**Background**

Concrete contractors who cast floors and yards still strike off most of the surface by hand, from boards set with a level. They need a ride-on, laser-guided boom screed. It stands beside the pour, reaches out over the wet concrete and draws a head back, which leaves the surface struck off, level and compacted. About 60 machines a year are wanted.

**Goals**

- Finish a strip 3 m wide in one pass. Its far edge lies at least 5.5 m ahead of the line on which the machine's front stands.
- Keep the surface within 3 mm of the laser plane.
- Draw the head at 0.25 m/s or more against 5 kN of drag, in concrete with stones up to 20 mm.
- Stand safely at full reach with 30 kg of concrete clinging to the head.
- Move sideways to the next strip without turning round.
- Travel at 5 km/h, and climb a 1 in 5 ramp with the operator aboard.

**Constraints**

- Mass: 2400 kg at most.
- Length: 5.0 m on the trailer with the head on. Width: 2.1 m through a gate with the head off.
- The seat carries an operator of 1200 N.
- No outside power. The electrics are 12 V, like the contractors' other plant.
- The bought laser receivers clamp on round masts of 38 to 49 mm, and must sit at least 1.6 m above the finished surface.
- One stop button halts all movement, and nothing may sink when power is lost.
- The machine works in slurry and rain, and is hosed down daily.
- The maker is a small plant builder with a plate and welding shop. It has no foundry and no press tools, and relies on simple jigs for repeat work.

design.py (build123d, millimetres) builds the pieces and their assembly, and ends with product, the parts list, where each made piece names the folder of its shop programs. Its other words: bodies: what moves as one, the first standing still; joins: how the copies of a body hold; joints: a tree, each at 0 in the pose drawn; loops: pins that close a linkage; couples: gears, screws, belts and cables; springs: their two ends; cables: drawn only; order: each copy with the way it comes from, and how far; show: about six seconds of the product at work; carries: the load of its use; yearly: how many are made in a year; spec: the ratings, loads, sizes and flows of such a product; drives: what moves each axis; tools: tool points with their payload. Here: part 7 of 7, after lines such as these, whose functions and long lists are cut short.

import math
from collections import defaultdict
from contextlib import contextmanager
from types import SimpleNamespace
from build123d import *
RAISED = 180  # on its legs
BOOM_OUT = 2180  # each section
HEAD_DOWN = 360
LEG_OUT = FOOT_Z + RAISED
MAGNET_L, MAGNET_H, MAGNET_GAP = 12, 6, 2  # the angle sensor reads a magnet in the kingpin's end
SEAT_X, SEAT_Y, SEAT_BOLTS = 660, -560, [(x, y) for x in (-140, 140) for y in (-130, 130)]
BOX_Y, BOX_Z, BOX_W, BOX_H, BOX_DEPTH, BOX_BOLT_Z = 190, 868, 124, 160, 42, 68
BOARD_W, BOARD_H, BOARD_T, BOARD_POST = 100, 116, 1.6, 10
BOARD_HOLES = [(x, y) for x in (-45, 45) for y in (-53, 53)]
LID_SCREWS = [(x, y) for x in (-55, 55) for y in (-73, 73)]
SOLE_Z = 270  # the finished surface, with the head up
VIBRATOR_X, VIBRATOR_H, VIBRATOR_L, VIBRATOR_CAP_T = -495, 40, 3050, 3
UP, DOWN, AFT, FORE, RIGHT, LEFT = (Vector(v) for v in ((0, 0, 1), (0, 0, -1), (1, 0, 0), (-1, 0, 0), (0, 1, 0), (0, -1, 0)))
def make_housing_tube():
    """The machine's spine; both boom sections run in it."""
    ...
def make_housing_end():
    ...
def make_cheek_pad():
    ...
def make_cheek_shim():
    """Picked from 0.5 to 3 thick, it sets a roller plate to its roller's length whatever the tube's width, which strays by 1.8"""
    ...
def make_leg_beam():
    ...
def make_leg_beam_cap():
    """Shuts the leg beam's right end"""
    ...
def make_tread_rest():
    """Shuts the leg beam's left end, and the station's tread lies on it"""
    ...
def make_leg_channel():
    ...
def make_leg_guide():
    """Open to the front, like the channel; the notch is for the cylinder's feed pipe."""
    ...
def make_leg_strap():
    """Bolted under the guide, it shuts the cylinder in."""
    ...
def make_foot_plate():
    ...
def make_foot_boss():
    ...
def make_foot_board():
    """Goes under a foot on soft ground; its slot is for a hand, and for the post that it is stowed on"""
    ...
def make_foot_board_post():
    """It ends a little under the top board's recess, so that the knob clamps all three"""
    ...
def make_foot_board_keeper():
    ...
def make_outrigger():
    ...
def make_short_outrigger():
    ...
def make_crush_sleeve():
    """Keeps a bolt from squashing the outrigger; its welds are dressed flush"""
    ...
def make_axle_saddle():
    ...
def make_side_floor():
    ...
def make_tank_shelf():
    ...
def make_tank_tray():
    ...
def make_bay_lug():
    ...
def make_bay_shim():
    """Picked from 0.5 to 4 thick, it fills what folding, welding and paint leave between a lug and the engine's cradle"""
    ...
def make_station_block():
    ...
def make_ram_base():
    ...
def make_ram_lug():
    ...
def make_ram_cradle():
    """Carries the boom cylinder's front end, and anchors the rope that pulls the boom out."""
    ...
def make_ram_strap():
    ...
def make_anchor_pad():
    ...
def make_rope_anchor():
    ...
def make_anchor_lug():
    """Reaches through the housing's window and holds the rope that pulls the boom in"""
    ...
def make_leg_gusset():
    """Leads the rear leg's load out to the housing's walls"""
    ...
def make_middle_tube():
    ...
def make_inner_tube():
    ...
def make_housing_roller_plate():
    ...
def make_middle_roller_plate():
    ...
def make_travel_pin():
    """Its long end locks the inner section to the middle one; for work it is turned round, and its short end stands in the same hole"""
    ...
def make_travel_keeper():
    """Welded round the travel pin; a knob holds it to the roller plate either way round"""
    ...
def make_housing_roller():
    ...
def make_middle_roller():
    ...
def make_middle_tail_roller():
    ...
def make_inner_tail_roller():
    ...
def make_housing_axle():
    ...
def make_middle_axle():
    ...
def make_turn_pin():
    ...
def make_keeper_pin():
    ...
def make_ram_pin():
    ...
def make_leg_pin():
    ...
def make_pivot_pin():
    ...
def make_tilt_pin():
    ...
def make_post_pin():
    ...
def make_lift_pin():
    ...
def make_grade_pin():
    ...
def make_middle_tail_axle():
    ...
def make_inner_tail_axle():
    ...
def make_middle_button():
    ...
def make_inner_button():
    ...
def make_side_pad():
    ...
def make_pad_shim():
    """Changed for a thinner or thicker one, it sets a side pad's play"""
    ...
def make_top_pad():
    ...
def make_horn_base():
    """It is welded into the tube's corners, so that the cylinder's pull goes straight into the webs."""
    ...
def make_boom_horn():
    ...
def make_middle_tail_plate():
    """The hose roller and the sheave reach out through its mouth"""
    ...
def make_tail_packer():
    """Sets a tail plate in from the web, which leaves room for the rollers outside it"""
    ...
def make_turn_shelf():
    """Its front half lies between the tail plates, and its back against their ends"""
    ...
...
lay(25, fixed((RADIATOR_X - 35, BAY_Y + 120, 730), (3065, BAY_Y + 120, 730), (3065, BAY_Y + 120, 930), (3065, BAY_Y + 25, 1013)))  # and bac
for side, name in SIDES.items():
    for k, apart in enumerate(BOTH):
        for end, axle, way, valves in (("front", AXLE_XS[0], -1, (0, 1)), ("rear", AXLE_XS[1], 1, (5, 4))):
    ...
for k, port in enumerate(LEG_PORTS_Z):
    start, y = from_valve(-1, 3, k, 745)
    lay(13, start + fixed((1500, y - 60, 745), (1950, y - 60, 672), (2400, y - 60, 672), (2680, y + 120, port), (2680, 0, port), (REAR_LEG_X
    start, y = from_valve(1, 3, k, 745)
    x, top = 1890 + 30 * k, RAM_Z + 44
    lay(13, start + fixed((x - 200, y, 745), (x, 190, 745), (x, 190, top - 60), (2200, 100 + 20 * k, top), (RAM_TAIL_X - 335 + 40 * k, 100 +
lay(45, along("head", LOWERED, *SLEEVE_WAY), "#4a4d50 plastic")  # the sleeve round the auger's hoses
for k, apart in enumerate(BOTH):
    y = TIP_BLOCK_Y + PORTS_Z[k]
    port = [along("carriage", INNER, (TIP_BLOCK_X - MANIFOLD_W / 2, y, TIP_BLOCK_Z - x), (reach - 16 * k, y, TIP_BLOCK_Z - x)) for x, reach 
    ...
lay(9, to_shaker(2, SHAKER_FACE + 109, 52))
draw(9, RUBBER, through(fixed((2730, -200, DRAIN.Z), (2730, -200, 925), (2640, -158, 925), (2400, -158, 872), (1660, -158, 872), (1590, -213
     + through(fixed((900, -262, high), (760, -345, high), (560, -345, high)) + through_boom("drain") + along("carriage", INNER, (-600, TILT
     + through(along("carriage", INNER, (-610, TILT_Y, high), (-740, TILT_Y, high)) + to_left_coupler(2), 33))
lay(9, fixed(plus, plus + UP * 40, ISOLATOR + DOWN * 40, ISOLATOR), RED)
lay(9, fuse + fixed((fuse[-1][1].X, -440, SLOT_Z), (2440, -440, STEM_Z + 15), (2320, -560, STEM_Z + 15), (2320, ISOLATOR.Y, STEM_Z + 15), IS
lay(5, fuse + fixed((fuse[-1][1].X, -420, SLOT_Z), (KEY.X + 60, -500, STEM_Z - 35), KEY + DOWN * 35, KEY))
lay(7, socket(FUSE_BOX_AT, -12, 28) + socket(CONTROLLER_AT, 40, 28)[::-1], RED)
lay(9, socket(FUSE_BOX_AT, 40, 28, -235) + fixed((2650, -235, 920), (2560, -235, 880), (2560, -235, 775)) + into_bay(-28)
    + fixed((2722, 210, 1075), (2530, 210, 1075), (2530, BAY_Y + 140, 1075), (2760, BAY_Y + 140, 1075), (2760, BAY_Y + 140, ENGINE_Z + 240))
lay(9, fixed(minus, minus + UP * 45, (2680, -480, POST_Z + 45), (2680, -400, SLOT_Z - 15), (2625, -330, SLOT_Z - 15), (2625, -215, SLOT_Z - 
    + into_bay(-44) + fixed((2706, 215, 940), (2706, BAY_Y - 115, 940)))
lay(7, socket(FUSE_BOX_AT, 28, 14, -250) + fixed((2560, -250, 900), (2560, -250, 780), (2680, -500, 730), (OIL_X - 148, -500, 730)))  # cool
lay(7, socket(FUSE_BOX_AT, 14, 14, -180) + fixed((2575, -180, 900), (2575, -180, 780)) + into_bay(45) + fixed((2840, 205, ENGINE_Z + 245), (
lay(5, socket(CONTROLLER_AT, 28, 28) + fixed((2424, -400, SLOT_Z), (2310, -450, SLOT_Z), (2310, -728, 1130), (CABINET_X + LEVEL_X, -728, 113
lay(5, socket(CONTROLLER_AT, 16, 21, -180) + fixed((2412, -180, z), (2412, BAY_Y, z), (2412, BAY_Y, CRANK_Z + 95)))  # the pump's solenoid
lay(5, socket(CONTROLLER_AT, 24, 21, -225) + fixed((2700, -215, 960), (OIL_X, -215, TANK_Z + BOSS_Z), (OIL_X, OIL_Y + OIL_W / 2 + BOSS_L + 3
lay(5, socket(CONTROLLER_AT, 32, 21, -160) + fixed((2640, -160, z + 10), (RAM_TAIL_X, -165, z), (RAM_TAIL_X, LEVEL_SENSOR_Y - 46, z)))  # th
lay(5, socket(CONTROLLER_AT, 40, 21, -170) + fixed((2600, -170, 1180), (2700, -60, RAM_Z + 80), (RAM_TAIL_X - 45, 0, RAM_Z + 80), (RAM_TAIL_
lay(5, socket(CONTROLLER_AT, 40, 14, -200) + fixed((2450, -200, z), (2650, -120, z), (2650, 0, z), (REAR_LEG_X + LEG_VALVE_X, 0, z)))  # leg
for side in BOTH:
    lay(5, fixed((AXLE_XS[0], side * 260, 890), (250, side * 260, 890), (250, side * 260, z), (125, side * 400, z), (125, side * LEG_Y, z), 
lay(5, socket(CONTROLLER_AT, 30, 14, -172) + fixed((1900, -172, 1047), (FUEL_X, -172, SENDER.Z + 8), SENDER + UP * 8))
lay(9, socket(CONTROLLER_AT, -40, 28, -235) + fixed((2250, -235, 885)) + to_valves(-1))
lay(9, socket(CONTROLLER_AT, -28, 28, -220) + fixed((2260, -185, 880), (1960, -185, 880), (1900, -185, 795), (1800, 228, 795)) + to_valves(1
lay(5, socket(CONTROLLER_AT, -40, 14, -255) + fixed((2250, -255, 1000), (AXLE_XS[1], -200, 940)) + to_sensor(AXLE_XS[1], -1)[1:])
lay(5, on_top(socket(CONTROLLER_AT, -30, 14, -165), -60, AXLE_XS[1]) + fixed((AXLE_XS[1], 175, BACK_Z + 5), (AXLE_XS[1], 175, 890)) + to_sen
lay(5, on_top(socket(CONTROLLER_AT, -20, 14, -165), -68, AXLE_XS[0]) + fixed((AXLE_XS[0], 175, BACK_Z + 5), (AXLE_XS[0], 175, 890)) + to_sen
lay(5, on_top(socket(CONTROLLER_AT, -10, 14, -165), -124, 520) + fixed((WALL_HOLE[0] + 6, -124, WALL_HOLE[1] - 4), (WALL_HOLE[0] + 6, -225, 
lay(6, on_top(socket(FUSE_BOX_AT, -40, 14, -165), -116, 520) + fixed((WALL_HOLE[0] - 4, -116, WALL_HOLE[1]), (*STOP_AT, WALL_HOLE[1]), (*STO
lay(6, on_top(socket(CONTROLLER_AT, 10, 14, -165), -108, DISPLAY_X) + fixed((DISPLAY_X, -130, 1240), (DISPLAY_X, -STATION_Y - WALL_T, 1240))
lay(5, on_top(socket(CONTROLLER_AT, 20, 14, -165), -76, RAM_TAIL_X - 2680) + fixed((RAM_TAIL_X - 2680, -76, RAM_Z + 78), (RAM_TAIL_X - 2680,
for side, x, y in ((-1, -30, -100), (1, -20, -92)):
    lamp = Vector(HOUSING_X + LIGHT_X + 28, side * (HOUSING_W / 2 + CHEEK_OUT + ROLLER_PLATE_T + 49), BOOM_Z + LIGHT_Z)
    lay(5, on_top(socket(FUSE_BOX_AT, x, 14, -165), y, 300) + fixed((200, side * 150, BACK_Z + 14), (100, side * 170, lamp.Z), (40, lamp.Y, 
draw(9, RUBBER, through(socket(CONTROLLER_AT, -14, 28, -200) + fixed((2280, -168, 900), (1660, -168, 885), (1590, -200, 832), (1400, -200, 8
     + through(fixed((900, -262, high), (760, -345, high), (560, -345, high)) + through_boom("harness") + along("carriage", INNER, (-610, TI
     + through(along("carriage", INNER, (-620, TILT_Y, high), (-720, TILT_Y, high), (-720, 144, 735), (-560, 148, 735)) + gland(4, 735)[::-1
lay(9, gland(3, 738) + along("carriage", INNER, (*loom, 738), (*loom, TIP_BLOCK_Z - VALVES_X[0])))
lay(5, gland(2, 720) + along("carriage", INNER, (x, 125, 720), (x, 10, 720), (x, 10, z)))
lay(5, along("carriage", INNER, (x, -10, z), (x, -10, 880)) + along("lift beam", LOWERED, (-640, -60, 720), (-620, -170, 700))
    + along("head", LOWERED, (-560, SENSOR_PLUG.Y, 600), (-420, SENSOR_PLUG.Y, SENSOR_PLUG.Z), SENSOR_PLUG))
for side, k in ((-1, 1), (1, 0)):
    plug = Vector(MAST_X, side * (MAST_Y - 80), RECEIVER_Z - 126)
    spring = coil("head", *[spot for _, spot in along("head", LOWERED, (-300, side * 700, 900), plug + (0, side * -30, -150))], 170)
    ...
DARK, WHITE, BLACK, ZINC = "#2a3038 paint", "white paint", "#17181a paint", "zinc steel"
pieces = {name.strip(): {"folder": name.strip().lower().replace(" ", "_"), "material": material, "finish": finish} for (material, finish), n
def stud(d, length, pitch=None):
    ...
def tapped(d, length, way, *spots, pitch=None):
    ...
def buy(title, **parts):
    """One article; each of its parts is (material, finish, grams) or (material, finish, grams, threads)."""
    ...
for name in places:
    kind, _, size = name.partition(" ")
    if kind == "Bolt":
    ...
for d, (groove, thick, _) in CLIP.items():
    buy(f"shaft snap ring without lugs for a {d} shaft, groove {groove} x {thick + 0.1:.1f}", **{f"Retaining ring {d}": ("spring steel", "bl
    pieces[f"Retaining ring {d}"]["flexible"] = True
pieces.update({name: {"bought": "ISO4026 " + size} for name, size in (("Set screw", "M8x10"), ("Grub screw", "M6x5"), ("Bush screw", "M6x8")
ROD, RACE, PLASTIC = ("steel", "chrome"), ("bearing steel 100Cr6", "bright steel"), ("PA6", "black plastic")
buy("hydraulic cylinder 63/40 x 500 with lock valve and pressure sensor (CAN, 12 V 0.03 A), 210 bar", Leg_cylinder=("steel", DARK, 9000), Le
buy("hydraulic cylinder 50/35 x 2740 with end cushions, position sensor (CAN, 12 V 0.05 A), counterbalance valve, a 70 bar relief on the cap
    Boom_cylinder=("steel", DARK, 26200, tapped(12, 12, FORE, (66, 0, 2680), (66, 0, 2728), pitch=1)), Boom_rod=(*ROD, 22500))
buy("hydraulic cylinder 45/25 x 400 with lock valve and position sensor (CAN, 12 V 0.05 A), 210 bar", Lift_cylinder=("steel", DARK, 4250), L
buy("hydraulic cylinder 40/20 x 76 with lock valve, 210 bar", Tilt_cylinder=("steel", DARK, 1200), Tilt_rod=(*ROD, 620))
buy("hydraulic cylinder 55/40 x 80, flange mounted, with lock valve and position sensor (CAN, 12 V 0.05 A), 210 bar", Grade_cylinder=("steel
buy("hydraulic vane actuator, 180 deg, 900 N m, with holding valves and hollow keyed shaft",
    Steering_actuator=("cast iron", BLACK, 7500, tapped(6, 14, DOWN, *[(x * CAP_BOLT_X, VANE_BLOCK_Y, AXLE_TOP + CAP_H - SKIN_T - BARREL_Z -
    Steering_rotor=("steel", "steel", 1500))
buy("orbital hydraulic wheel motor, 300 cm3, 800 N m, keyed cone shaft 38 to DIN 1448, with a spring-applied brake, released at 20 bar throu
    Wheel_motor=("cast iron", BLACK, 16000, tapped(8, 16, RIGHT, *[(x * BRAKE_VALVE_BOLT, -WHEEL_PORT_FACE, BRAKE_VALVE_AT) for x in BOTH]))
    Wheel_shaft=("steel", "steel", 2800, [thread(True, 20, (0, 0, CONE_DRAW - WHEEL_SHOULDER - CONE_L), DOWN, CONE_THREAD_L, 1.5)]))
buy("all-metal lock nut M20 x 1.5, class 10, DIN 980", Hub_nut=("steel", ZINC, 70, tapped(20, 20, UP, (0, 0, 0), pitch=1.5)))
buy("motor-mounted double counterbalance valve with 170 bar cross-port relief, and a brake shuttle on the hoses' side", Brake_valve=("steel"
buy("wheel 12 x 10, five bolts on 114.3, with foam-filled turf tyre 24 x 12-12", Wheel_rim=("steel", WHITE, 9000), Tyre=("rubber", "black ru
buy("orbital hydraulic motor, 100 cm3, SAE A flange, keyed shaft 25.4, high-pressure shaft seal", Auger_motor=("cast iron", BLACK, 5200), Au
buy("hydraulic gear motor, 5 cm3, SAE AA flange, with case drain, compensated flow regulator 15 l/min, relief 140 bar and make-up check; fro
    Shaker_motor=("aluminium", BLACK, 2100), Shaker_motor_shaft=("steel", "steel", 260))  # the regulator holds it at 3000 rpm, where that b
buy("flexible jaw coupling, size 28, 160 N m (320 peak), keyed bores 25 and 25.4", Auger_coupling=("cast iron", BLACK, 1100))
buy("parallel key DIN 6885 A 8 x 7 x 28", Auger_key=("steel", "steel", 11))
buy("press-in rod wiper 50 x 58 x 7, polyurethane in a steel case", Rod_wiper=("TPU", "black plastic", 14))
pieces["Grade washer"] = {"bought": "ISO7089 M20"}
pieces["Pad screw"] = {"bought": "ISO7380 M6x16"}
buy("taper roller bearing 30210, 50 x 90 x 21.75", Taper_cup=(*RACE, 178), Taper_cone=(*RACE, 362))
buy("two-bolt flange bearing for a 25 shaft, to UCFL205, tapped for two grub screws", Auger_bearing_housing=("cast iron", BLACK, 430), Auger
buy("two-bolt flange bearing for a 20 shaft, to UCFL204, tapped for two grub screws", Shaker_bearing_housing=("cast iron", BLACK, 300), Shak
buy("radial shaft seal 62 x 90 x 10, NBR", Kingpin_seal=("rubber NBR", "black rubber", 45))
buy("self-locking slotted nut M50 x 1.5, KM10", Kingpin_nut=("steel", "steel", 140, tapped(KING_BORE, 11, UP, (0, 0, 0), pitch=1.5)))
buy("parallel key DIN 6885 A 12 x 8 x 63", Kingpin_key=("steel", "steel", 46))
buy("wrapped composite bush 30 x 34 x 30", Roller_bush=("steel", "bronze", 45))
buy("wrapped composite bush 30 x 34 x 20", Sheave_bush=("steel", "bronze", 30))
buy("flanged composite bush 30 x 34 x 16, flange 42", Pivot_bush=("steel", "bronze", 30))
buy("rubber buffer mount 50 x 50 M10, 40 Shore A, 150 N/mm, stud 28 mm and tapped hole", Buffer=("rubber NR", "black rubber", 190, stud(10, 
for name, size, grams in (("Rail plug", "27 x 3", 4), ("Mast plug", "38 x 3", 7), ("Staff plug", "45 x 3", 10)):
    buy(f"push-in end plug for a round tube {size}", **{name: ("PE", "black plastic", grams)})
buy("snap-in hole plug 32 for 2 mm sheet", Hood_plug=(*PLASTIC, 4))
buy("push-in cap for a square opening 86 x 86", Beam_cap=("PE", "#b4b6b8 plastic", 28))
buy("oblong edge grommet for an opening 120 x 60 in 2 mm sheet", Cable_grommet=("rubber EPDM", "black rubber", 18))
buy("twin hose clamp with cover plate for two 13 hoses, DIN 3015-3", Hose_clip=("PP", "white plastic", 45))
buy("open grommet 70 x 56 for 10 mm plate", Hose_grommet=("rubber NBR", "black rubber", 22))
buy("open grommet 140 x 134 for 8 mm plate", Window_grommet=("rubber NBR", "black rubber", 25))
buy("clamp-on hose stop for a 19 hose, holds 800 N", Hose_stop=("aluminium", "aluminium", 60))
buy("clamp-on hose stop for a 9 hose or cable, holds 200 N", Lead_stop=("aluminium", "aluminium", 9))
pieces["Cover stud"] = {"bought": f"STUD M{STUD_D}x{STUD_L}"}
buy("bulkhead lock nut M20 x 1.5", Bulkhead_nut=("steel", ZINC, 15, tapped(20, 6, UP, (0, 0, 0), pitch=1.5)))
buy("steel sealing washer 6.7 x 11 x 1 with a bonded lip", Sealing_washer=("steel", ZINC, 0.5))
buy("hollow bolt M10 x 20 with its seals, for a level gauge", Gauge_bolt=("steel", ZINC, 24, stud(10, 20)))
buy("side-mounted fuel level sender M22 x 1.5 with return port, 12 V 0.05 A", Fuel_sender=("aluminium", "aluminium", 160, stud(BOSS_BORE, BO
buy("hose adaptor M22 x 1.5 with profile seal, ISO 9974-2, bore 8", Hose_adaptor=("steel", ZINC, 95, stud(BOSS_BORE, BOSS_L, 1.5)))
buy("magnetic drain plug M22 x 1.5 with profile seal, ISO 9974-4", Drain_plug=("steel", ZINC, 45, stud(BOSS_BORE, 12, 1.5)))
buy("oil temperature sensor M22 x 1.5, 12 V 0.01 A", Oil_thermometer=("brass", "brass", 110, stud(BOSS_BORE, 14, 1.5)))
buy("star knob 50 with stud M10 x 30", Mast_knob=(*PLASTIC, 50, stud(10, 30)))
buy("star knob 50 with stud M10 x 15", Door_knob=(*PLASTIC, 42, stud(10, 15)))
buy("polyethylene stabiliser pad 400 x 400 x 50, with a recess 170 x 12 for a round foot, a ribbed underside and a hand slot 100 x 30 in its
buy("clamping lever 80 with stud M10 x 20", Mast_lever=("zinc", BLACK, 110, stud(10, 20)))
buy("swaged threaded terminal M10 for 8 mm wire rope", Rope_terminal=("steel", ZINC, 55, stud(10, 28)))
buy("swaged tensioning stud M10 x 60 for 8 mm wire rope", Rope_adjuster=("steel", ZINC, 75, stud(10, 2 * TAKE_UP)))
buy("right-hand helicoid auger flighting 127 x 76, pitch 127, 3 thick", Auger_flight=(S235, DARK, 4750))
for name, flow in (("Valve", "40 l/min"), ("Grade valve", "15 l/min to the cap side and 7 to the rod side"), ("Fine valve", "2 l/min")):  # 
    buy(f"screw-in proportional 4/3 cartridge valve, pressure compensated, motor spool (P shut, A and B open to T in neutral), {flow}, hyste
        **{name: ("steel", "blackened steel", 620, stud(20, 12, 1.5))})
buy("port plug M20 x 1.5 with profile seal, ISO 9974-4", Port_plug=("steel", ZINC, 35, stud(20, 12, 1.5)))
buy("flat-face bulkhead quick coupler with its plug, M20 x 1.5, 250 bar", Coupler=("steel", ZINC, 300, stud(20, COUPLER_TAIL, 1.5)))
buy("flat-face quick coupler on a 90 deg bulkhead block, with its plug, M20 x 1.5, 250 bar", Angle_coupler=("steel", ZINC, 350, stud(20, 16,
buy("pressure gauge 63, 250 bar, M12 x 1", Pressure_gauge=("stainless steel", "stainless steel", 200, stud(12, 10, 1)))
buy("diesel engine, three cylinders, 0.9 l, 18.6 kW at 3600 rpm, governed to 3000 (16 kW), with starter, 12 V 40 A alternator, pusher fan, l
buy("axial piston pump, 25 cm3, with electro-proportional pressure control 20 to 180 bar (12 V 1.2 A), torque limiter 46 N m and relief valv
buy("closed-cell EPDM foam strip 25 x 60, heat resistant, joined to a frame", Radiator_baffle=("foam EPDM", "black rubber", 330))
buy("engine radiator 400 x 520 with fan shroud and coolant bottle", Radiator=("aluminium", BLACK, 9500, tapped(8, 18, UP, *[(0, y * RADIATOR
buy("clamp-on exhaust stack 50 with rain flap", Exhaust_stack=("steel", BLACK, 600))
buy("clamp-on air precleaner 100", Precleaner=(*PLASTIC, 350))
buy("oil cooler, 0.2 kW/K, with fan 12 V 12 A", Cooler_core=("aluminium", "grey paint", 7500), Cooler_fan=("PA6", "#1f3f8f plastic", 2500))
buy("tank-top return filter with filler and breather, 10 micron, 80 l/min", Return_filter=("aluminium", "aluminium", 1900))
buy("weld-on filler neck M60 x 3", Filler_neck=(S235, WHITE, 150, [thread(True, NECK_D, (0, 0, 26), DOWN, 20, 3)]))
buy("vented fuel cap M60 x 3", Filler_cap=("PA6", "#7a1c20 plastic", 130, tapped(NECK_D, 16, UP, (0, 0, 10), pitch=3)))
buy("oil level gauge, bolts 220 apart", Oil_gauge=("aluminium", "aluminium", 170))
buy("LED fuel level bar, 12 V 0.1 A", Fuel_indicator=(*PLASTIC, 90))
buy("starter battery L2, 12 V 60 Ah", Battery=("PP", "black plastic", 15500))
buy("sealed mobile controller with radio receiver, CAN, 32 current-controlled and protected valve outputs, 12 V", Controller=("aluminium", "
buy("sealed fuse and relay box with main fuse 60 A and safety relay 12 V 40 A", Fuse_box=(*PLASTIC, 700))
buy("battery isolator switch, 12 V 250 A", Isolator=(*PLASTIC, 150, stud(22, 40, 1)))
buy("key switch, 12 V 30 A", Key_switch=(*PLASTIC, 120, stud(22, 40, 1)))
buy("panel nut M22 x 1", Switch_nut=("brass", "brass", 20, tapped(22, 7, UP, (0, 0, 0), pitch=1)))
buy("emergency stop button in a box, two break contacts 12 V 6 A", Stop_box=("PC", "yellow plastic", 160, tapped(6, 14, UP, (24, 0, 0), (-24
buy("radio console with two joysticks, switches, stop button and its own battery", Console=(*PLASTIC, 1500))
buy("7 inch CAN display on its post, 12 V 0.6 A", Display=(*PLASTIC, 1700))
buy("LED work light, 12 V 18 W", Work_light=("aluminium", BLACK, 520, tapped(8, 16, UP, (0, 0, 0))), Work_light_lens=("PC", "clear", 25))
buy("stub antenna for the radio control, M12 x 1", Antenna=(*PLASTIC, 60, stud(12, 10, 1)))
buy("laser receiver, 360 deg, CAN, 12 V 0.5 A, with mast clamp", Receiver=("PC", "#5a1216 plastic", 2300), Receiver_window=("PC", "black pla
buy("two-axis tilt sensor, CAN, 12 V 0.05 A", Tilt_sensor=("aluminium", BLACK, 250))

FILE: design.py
buy("touchless absolute magnetic angle sensor, for a gap of 0.5 to 4, CAN, 12 V 0.05 A", Steering_sensor=(*PLASTIC, 90))
buy("screw-in position magnet M8 x 12 for a touchless angle sensor, magnetised across", Steering_magnet=("stainless steel", "stainless steel", 11, stud(8, MAGNET_L)))
buy("sealed die-cast box 124 x 160 x 45 with five cable glands", Driver_box=("aluminium", BLACK, 480, tapped(3, 8, DOWN, *[(x, y, BOARD_POST) for x, y in BOARD_HOLES]) + tapped(4, 14, DOWN, *[(x, y, BOX_DEPTH) for x, y in LID_SCREWS])), Driver_box_lid=("aluminium", BLACK, 160))
buy("suspension seat with armrests", Seat=("foam", "#3a3b3e plastic", 19000, tapped(8, 20, UP, *[(x, y, 0) for x, y in SEAT_BOLTS])))

CORNERS = [f"{end} {side}" for end in ("front", "rear") for side in SIDES.values()]

def copies(name, piece):
    return [place * piece for place in places[name]]


if __name__ == "__main__":
    assembly = Compound(children=[
        *copies("Housing tube", make_housing_tube()),  # Housing tube
        *copies("Housing end", make_housing_end()),  # Housing end
        *copies("Leg beam", make_leg_beam()),  # Leg beam
        *copies("Leg beam cap", make_leg_beam_cap()),  # Leg beam cap
        *copies("Tread rest", make_tread_rest()),  # Tread rest
        *copies("Leg channel", make_leg_channel()),  # Leg channel
        *copies("Leg guide", make_leg_guide()),  # Leg guide
        *copies("Leg gusset", make_leg_gusset()),  # Leg gusset
        *copies("Axle saddle", make_axle_saddle()),  # Axle saddle
        *copies("Outrigger", make_outrigger()),  # Outrigger
        *copies("Short outrigger", make_short_outrigger()),  # Short outrigger
        *copies("Crush sleeve", make_crush_sleeve()),  # Crush sleeve
        *copies("Tank shelf", make_tank_shelf()),  # Tank shelf
        *copies("Tank tray", make_tank_tray()),  # Tank tray
        *copies("Ram base", make_ram_base()),  # Ram base
        *copies("Ram cradle", make_ram_cradle()),  # Ram cradle
        *copies("Cheek pad", make_cheek_pad()),  # Cheek pad
        *copies("Side floor", make_side_floor()),  # Side floor
        *copies("Ram lug", make_ram_lug()),  # Ram lug
        *copies("Bay lug", make_bay_lug()),  # Bay lug
        *copies("Station block", make_station_block()),  # Station block
        *copies("Anchor pad", make_anchor_pad()),  # Anchor pad
        *copies("Foot board post", make_foot_board_post()),  # Foot board post
        *copies("Leg cylinder", make_leg_cylinder()),  # Leg cylinder
        *copies("Leg rod", make_leg_rod()),  # Leg rod
        *copies("Leg pin", make_leg_pin()),  # Leg pin
        *copies("Leg strap", make_leg_strap()),  # Leg strap
        *copies("Foot plate", make_foot_plate()),  # Foot plate
        *copies("Foot boss", make_foot_boss()),  # Foot boss
        *copies("Axle beam", make_axle_beam()),  # Axle beam
        *copies("Axle flange", make_axle_flange()),  # Axle flange
        *copies("Axle cap", make_axle_cap()),  # Axle cap
        *copies("Kingpin barrel", make_kingpin_barrel()),  # Kingpin barrel
        *copies("Hose clip", make_hose_clip()),  # Hose clip
        *copies("Taper cup", make_taper_cup()),  # Taper cup
        *copies("Taper cone", make_taper_cone()),  # Taper cone
        *copies("Kingpin seal", make_kingpin_seal()),  # Kingpin seal
        *copies("Kingpin", make_kingpin()),  # Kingpin
        *copies("Kingpin nut", make_kingpin_nut()),  # Kingpin nut
        *copies("Kingpin key", make_kingpin_key()),  # Kingpin key
        *copies("Steering magnet", make_steering_magnet()),  # Steering magnet
        *copies("Steering actuator", make_steering_actuator()),  # Steering actuator
        *copies("Steering rotor", make_steering_rotor()),  # Steering rotor
        *copies("Steering sensor", make_steering_sensor()),  # Steering sensor
        *copies("Steering cover", make_steering_cover()),  # Steering cover
        *copies("Fork top", make_fork_top()),  # Fork top
        *copies("Fork side", make_fork_side()),  # Fork side
        *copies("Fork back", make_fork_back()),  # Fork back
        *copies("Motor plate", make_motor_plate()),  # Motor plate
        *copies("Carrier cheek", make_carrier_cheek()),  # Carrier cheek
        *copies("Carrier shim", make_carrier_shim()),  # Carrier shim
        *copies("Wheel motor", make_wheel_motor()),  # Wheel motor
        *copies("Wheel shaft", make_wheel_shaft()),  # Wheel shaft
        *copies("Brake valve", make_brake_valve()),  # Brake valve
        *copies("Wheel hub", make_wheel_hub()),  # Wheel hub
        *copies("Hub washer", make_hub_washer()),  # Hub washer
        *copies("Hub nut", make_hub_nut()),  # Hub nut
        *copies("Wheel rim", make_wheel_rim()),  # Wheel rim
        *copies("Tyre", make_tyre()),  # Tyre
        *copies("Middle tube", make_middle_tube()),  # Middle tube
        *copies("Track plug", make_track_plug()),  # Track plug
        *copies("Horn base", make_horn_base()),  # Horn base
        *copies("Boom horn", make_boom_horn()),  # Boom horn
        *copies("Tail packer", make_tail_packer()),  # Tail packer
        *copies("Middle tail plate", make_middle_tail_plate()),  # Middle tail plate
        *copies("Turn shelf", make_turn_shelf()),  # Turn shelf
        *copies("Hose roller", make_hose_roller()),  # Hose roller
        *copies("Roller spacer", make_roller_spacer()),  # Roller spacer
        *copies("Rope sheave", make_rope_sheave()),  # Rope sheave
        *copies("Sheave bush", make_sheave_bush()),  # Sheave bush
        *copies("Tail spacer", make_tail_spacer()),  # Tail spacer
        *copies("Turn pin", make_turn_pin()),  # Turn pin
        *copies("Keeper pin", make_keeper_pin()),  # Keeper pin
        *copies("Middle tail axle", make_middle_tail_axle()),  # Middle tail axle
        *copies("Middle tail roller", make_middle_tail_roller()),  # Middle tail roller
        *copies("Roller bush", make_roller_bush()),  # Roller bush
        *copies("Middle button", make_middle_button()),  # Middle button
        *copies("Hose clamp", make_hose_clamp()),  # Hose clamp

        *copies("Hose guide", make_hose_guide()),  # Hose guide
        *copies("Hose spring", make_hose_spring()),  # Hose spring
        *copies("Lead spring", make_lead_spring()),  # Lead spring
        *copies("Hose stop", make_hose_stop()),  # Hose stop
        *copies("Lead stop", make_lead_stop()),  # Lead stop
        *copies("Window grommet", make_window_grommet()),  # Window grommet
        *copies("Housing roller plate", make_housing_roller_plate()),  # Housing roller plate
        *copies("Pad shim", make_pad_shim()),  # Pad shim
        *copies("Cheek shim", make_cheek_shim()),  # Cheek shim
        *copies("Side pad", make_side_pad()),  # Side pad
        *copies("Housing roller", make_housing_roller()),  # Housing roller
        *copies("Housing axle", make_housing_axle()),  # Housing axle
        *copies("Inner tube", make_inner_tube()),  # Inner tube
        *copies("Tilt base", make_tilt_base()),  # Tilt base
        *copies("Inner tail plate", make_inner_tail_plate()),  # Inner tail plate
        *copies("Nose plate", make_nose_plate()),  # Nose plate
        *copies("Tilt horn", make_tilt_horn()),  # Tilt horn
        *copies("Tail bulkhead", make_tail_bulkhead()),  # Tail bulkhead
        *copies("Pivot bush", make_pivot_bush()),  # Pivot bush
        *copies("Rope terminal", make_rope_terminal()),  # Rope terminal
        *copies("Inner tail axle", make_inner_tail_axle()),  # Inner tail axle
        *copies("Inner tail roller", make_inner_tail_roller()),  # Inner tail roller
        *copies("Inner button", make_inner_button()),  # Inner button
        *copies("Top pad", make_top_pad()),  # Top pad
        *copies("Middle roller plate", make_middle_roller_plate()),  # Middle roller plate
        *copies("Middle roller", make_middle_roller()),  # Middle roller
        *copies("Middle axle", make_middle_axle()),  # Middle axle
        *copies("Long spacer", make_long_spacer()),  # Long spacer
        *copies("Short spacer", make_short_spacer()),  # Short spacer
        *copies("Travel keeper", make_travel_keeper()),  # Travel keeper
        *copies("Travel pin", make_travel_pin()),  # Travel pin
        *copies("Rope adjuster", make_rope_adjuster()),  # Rope adjuster
        *copies("Rope anchor", make_rope_anchor()),  # Rope anchor
        *copies("Anchor lug", make_anchor_lug()),  # Anchor lug
        *copies("Boom cylinder", make_boom_cylinder()),  # Boom cylinder
        *copies("Boom rod", make_boom_rod()),  # Boom rod
        *copies("Ram pin", make_ram_pin()),  # Ram pin
        *copies("Ram strap", make_ram_strap()),  # Ram strap
        *copies("Pressure gauge", make_gauge()),  # Pressure gauge
        *copies("Tilt sensor", make_tilt_sensor()),  # Tilt sensor
        *copies("Antenna", make_antenna()),  # Antenna
        *copies("Carriage face", make_carriage_face()),  # Carriage face
        *copies("Lift post", make_lift_post()),  # Lift post
        *copies("Tilt lug", make_tilt_lug()),  # Tilt lug
        *copies("Carriage cheek", make_carriage_cheek()),  # Carriage cheek
        *copies("Carriage web", make_carriage_web()),  # Carriage web
        *copies("Guide sleeve", make_guide_sleeve()),  # Guide sleeve
        *copies("Guide bush", make_guide_bush()),  # Guide bush
        *copies("Rod wiper", make_rod_wiper()),  # Rod wiper
        *copies("Bush screw", make_bush_screw()),  # Bush screw
        *copies("Driver box", make_driver_box()),  # Driver box
        *copies("Sealing washer", make_sealing_washer()),  # Sealing washer
        *copies("Driver board", make_driver_board()),  # Driver board
        *copies("Driver box lid", make_driver_box_lid()),  # Driver box lid
        *copies("Manifold", make_manifold()),  # Manifold
        *copies("Valve", make_valve()),  # Valve
        *copies("Grade valve", make_valve()),  # Grade valve
        *copies("Fine valve", make_valve()),  # Fine valve
        *copies("Port plug", make_port_plug()),  # Port plug
        *copies("Pivot pin", make_pivot_pin()),  # Pivot pin
        *copies("Tilt cylinder", make_tilt_cylinder()),  # Tilt cylinder
        *copies("Tilt rod", make_tilt_rod()),  # Tilt rod
        *copies("Tilt pin", make_tilt_pin()),  # Tilt pin
        *copies("Lift cylinder", make_lift_cylinder()),  # Lift cylinder
        *copies("Lift rod", make_lift_rod()),  # Lift rod
        *copies("Post pin", make_post_pin()),  # Post pin
        *copies("Lift beam", make_lift_beam()),  # Lift beam
        *copies("Beam end", make_beam_end()),  # Beam end
        *copies("Beam cap", make_beam_cap()),  # Beam cap
        *copies("Grade seat", make_grade_seat()),  # Grade seat
        *copies("Lift lug", make_lift_lug()),  # Lift lug
        *copies("Slide box", make_slide_box()),  # Slide box
        *copies("Slide pad", make_slide_pad()),  # Slide pad
        *copies("Pad screw", make_pad_screw()),  # Pad screw
        *copies("Angle coupler", make_angle_coupler()),  # Angle coupler
        *copies("Bulkhead nut", make_bulkhead_nut()),  # Bulkhead nut
        *copies("Coupler", make_coupler()),  # Coupler
        *copies("Guide rod", make_guide_rod()),  # Guide rod
        *copies("Guide plug", make_guide_plug()),  # Guide plug
        *copies("Grade cylinder", make_grade_cylinder()),  # Grade cylinder
        *copies("Grade rod", make_grade_rod()),  # Grade rod
        *copies("Lift pin", make_lift_pin()),  # Lift pin
        *copies("Guide cap", make_guide_cap()),  # Guide cap
        *copies("Head beam", make_head_beam()),  # Head beam
        *copies("Auger skirt", make_auger_skirt()),  # Auger skirt
        *copies("Sensor pad", make_sensor_pad()),  # Sensor pad
        *copies("Plow pad", make_plow_pad()),  # Plow pad
        *copies("Head cap", make_head_cap()),  # Head cap
        *copies("Yoke cheek", make_yoke_cheek()),  # Yoke cheek
        *copies("Slide post", make_slide_post()),  # Slide post
        *copies("Wear strip", make_wear_strip()),  # Wear strip
        *copies("Yoke lug", make_yoke_lug()),  # Yoke lug
        *copies("Vibrator arm", make_vibrator_arm()),  # Vibrator arm
        *copies("Arm foot", make_arm_foot()),  # Arm foot
        *copies("Beam rib", make_beam_rib()),  # Beam rib
        *copies("Mast foot", make_mast_foot()),  # Mast foot
        *copies("Mast socket", make_mast_socket()),  # Mast socket
        *copies("Socket gusset", make_socket_gusset()),  # Socket gusset
        *copies("Knob boss", make_knob_boss()),  # Knob boss
        *copies("Slotted yoke lug", make_slotted_yoke_lug()),  # Slotted yoke lug
        *copies("Arm tie", make_arm_tie()),  # Arm tie
        *copies("Auger tube", make_auger_tube()),  # Auger tube
        *copies("Auger flight", make_auger_flight()),  # Auger flight
        *copies("Auger stub", make_auger_stub()),  # Auger stub
        *copies("Auger hub", make_auger_hub()),  # Auger hub
        *copies("Bearing plate", make_bearing_plate()),  # Bearing plate
        *copies("Auger bearing housing", make_auger_bearing_housing()),  # Auger bearing housing
        *copies("Auger bearing outer ring", make_auger_bearing_outer_ring()),  # Auger bearing outer ring
        *copies("Auger bearing inner ring", make_auger_bearing_inner_ring()),  # Auger bearing inner ring
        *copies("Grub screw", make_grub_screw()),  # Grub screw
        *copies("Drive plate", make_drive_plate()),  # Drive plate
        *copies("Motor mount", make_motor_mount()),  # Motor mount
        *copies("Auger key", make_auger_key()),  # Auger key
        *copies("Auger coupling", make_auger_coupling()),  # Auger coupling
        *copies("Auger motor", make_auger_motor()),  # Auger motor
        *copies("Auger motor shaft", make_auger_motor_shaft()),  # Auger motor shaft
        *copies("Motor wing", make_motor_wing()),  # Motor wing
        *copies("Wing gusset", make_wing_gusset()),  # Wing gusset
        *copies("Plow", make_plow()),  # Plow
        *copies("Plow wing", make_plow_wing()),  # Plow wing
        *copies("Vibrator plate", make_vibrator_plate()),  # Vibrator plate
        *copies("Shaker base", make_shaker_base()),  # Shaker base
        *copies("Vibrator cap", make_vibrator_cap()),  # Vibrator cap
        *copies("Buffer block", make_buffer_block()),  # Buffer block
        *copies("Shaker foot", make_shaker_foot()),  # Shaker foot
        *copies("Block shield", make_block_shield()),  # Block shield
        *copies("Buffer", make_buffer()),  # Buffer
        *copies("Bearing cheek", make_bearing_cheek()),  # Bearing cheek
        *copies("Shaker shaft", make_shaker_shaft()),  # Shaker shaft
        *copies("Shaker weight", make_shaker_weight()),  # Shaker weight
        *copies("Motor cheek", make_motor_cheek()),  # Motor cheek
        *copies("Shaker bearing housing", make_shaker_bearing_housing()),  # Shaker bearing housing
        *copies("Shaker bearing outer ring", make_shaker_bearing_outer_ring()),  # Shaker bearing outer ring
        *copies("Shaker bearing inner ring", make_shaker_bearing_inner_ring()),  # Shaker bearing inner ring
        *copies("Shaker motor", make_shaker_motor()),  # Shaker motor
        *copies("Shaker motor shaft", make_shaker_motor_shaft()),  # Shaker motor shaft
        *copies("Set screw", make_set_screw()),  # Set screw
        *copies("Shaker guard", make_shaker_guard()),  # Shaker guard
        *copies("Guard back", make_guard_back()),  # Guard back
        *copies("Grade pin", make_grade_pin()),  # Grade pin
        *copies("Grade washer", make_grade_washer()),  # Grade washer
        *copies("Grade block", make_grade_block()),  # Grade block
        *copies("Mast tube", make_mast_tube()),  # Mast tube
        *copies("Mast plug", make_mast_plug()),  # Mast plug
        *copies("Mast knob", make_mast_knob()),  # Mast knob
        *copies("Mast collar", make_mast_collar()),  # Mast collar
        *copies("Mast staff", make_mast_staff()),  # Mast staff
        *copies("Mast lever", make_mast_lever()),  # Mast lever
        *copies("Receiver", make_receiver()),  # Receiver
        *copies("Receiver window", make_receiver_window()),  # Receiver window
        *copies("Staff plug", make_staff_plug()),  # Staff plug
        *copies("Engine cradle", make_engine_cradle()),  # Engine cradle
        *copies("Bay shim", make_bay_shim()),  # Bay shim
        *copies("Bay wall", make_bay_wall()),  # Bay wall
        *copies("Cable grommet", make_cable_grommet()),  # Cable grommet
        *copies("Hose grommet", make_hose_grommet()),  # Hose grommet
        *copies("Engine", make_engine()),  # Engine
        *copies("Pump", make_pump()),  # Pump
        *copies("Radiator", make_radiator()),  # Radiator
        *copies("Radiator baffle", make_radiator_baffle()),  # Radiator baffle
        *copies("Radiator grille", make_radiator_grille()),  # Radiator grille
        *copies("Engine hood", make_engine_hood()),  # Engine hood
        *copies("Hood plug", make_hood_plug()),  # Hood plug
        *copies("Exhaust stack", make_exhaust_stack()),  # Exhaust stack
        *copies("Precleaner", make_precleaner()),  # Precleaner
        *copies("Engine door", make_engine_door()),  # Engine door
        *copies("Door knob", make_door_knob()),  # Door knob
        *copies("Fuel tank shell", make_fuel_tank_shell()),  # Fuel tank shell
        *copies("Fuel tank wrap", make_fuel_tank_wrap()),  # Fuel tank wrap
        *copies("Tank boss", make_tank_boss()),  # Tank boss
        *copies("Tank foot", make_tank_foot()),  # Tank foot
        *copies("Drain plug", make_drain_plug()),  # Drain plug
        *copies("Filler neck", make_filler_neck()),  # Filler neck
        *copies("Fuel sender", make_fuel_sender()),  # Fuel sender
        *copies("Hose adaptor", make_hose_adaptor()),  # Hose adaptor
        *copies("Filler cap", make_filler_cap()),  # Filler cap
        *copies("Oil tank shell", make_oil_tank_shell()),  # Oil tank shell
        *copies("Oil tank wrap", make_oil_tank_wrap()),  # Oil tank wrap
        *copies("Suction stub", make_suction_stub()),  # Suction stub
        *copies("Filter flange", make_filter_flange()),  # Filter flange
        *copies("Gauge boss", make_gauge_boss()),  # Gauge boss
        *copies("Oil thermometer", make_oil_thermometer()),  # Oil thermometer
        *copies("Return filter", make_return_filter()),  # Return filter
        *copies("Oil gauge", make_oil_gauge()),  # Oil gauge
        *copies("Gauge bolt", make_gauge_bolt()),  # Gauge bolt
        *copies("Cooler core", make_cooler_core()),  # Cooler core
        *copies("Cooler fan", make_cooler_fan()),  # Cooler fan
        *copies("Cabinet floor", make_cabinet_floor()),  # Cabinet floor
        *copies("Cabinet shell", make_cabinet_shell()),  # Cabinet shell
        *copies("Cabinet back", make_cabinet_back()),  # Cabinet back
        *copies("Cabinet tab", make_cabinet_tab()),  # Cabinet tab
        *copies("Cabinet riser", make_cabinet_riser()),  # Cabinet riser
        *copies("Controller", make_controller()),  # Controller
        *copies("Fuse box", make_fuse_box()),  # Fuse box
        *copies("Isolator", make_panel_switch()),  # Isolator
        *copies("Switch nut", make_switch_nut()),  # Switch nut
        *copies("Key switch", make_panel_switch()),  # Key switch
        *copies("Battery", make_battery()),  # Battery
        *copies("Battery strap", make_battery_strap()),  # Battery strap
        *copies("Cabinet door", make_cabinet_door()),  # Cabinet door
        *copies("Fuel indicator", make_fuel_indicator()),  # Fuel indicator
        *copies("Station plate", make_station_plate()),  # Station plate
        *copies("Station wall", make_station_wall()),  # Station wall
        *copies("Deck gusset", make_deck_gusset()),  # Deck gusset
        *copies("Tread edge", make_tread_edge()),  # Tread edge
        *copies("Fascia rib", make_fascia_rib()),  # Fascia rib
        *copies("Step bracket", make_step_bracket()),  # Step bracket
        *copies("Step", make_step()),  # Step
        *copies("Leg guard", make_leg_guard()),  # Leg guard
        *copies("Front rail", make_front_rail()),  # Front rail
        *copies("Rail foot", make_rail_foot()),  # Rail foot
        *copies("Rail plug", make_rail_plug()),  # Rail plug
        *copies("Side rail", make_side_rail()),  # Side rail
        *copies("Seat", make_seat()),  # Seat
        *copies("Stop box", make_stop_box()),  # Stop box
        *copies("Stop button", make_stop_button()),  # Stop button
        *copies("Console dock", make_console_dock()),  # Console dock
        *copies("Riser hatch", make_riser_hatch()),  # Riser hatch
        *copies("Display", make_display()),  # Display
        *copies("Console", make_console()),  # Console
        *copies("Side cover", make_side_cover()),  # Side cover
        *copies("Cover stud", make_cover_stud()),  # Cover stud
        *copies("Valve hood", make_valve_hood()),  # Valve hood
        *copies("Foot board", make_foot_board()),  # Foot board
        *copies("Foot board keeper", make_foot_board_keeper()),  # Foot board keeper
        *copies("Work light", make_work_light()),  # Work light
        *copies("Work light lens", make_work_light_lens()),  # Work light lens
        *copies("Bolt M5x35", make_bolt(5, 35)),  # Bolt M5x35
        *copies("Bolt M6x10", make_bolt(6, 10)),  # Bolt M6x10
        *copies("Bolt M6x12", make_bolt(6, 12)),  # Bolt M6x12
        *copies("Bolt M6x16", make_bolt(6, 16)),  # Bolt M6x16
        *copies("Bolt M6x20", make_bolt(6, 20)),  # Bolt M6x20
        *copies("Bolt M6x25", make_bolt(6, 25)),  # Bolt M6x25
        *copies("Bolt M6x35", make_bolt(6, 35)),  # Bolt M6x35
        *copies("Bolt M8x12", make_bolt(8, 12)),  # Bolt M8x12
        *copies("Bolt M8x16", make_bolt(8, 16)),  # Bolt M8x16
        *copies("Bolt M8x20", make_bolt(8, 20)),  # Bolt M8x20
        *copies("Bolt M8x25", make_bolt(8, 25)),  # Bolt M8x25
        *copies("Bolt M8x30", make_bolt(8, 30)),  # Bolt M8x30
        *copies("Bolt M8x50", make_bolt(8, 50)),  # Bolt M8x50
        *copies("Bolt M8x70", make_bolt(8, 70)),  # Bolt M8x70
        *copies("Bolt M8x90", make_bolt(8, 90)),  # Bolt M8x90
        *copies("Bolt M10x16", make_bolt(10, 16)),  # Bolt M10x16
        *copies("Bolt M10x20", make_bolt(10, 20)),  # Bolt M10x20
        *copies("Bolt M10x25", make_bolt(10, 25)),  # Bolt M10x25
        *copies("Bolt M10x35", make_bolt(10, 35)),  # Bolt M10x35
        *copies("Bolt M10x90", make_bolt(10, 90)),  # Bolt M10x90
        *copies("Bolt M12x20", make_bolt(12, 20)),  # Bolt M12x20
        *copies("Bolt M12x25", make_bolt(12, 25)),  # Bolt M12x25
        *copies("Bolt M12x30", make_bolt(12, 30)),  # Bolt M12x30
        *copies("Bolt M12x40", make_bolt(12, 40)),  # Bolt M12x40
        *copies("Bolt M16x30", make_bolt(16, 30)),  # Bolt M16x30
        *copies("Nut M6", make_nut(6)),  # Nut M6
        *copies("Nut M8", make_nut(8)),  # Nut M8
        *copies("Nut M10", make_nut(10)),  # Nut M10
        *copies("Nut M12", make_nut(12)),  # Nut M12
        *copies("Retaining ring 16", make_retaining_ring(16)),  # Retaining ring 16
        *copies("Retaining ring 20", make_retaining_ring(20)),  # Retaining ring 20
        *copies("Retaining ring 25", make_retaining_ring(25)),  # Retaining ring 25
        *copies("Retaining ring 30", make_retaining_ring(30)),  # Retaining ring 30
        *copies("Screw M3x8", make_screw(3, 8)),  # Screw M3x8
        *copies("Screw M4x12", make_screw(4, 12)),  # Screw M4x12
    ])

product = {
    "name": "Laser-guided boom screed",
    "yearly": 60,
    "pieces": pieces,
    "bodies": dict(bodies),
    "joins": joins,
    "joints": joints,
    "loops": loops,
    "couples": couples,
    "drives": drives,
    "springs": springs,
    "cables": cables,
    "order": order,
    "tools": [{"on": "Vibrator plate-1", "at": list((LOWERED * Pos(VIBRATOR_X, 0, SOLE_Z)).position), "payload_kg": 30}],  # clinging concrete
    "carries": [{"on": ["Seat-1"], "newtons": 1200}],
    "show": [
        {"move": {"boom": 560, "lift": 200, "tilt": 15}, "seconds": 0.9},
        {"move": {"lift": 0, "tilt": 0, "auger": 360, "vibrator": 1440}, "seconds": 0.6},
        {"move": {"boom": -500, "left grade": 20, "right grade": -20, "auger": 1440, "vibrator": 5760}, "seconds": 1.2, "steady": True},
        {"move": {"boom": -1600, "left grade": 0, "right grade": 0, "auger": 2520, "vibrator": 10080}, "seconds": 1.2, "steady": True},
        {"move": {"boom": -BOOM_OUT, "lift": HEAD_DOWN, **{f"{name} steering": 90 for name in CORNERS}}, "seconds": 1.1},
        {"move": {**{name: -LEG_OUT for name in LEGS}, **{f"{name} wheel": 180 * (-1) ** k for k, name in enumerate(CORNERS)}}, "seconds": 1},
    ],
    "spec": {
        "grams": 2154000,
        "size": [None, 3450, None],
        "volts": 12,
        "flows": [{"of": "hydraulic oil", "bar": 210, "bore": 10, "in": [BLOCK_AFT - 5, GALLERY, P_Z + RAISED], "out": [BLOCK_FORE + 5, GALLERY, P_Z + RAISED]}],  # the pressure gallery
        "loads": [{"on": "Plow-1", "newtons": 5000, "way": list(FORE)}],  # the concrete's drag
    },
}
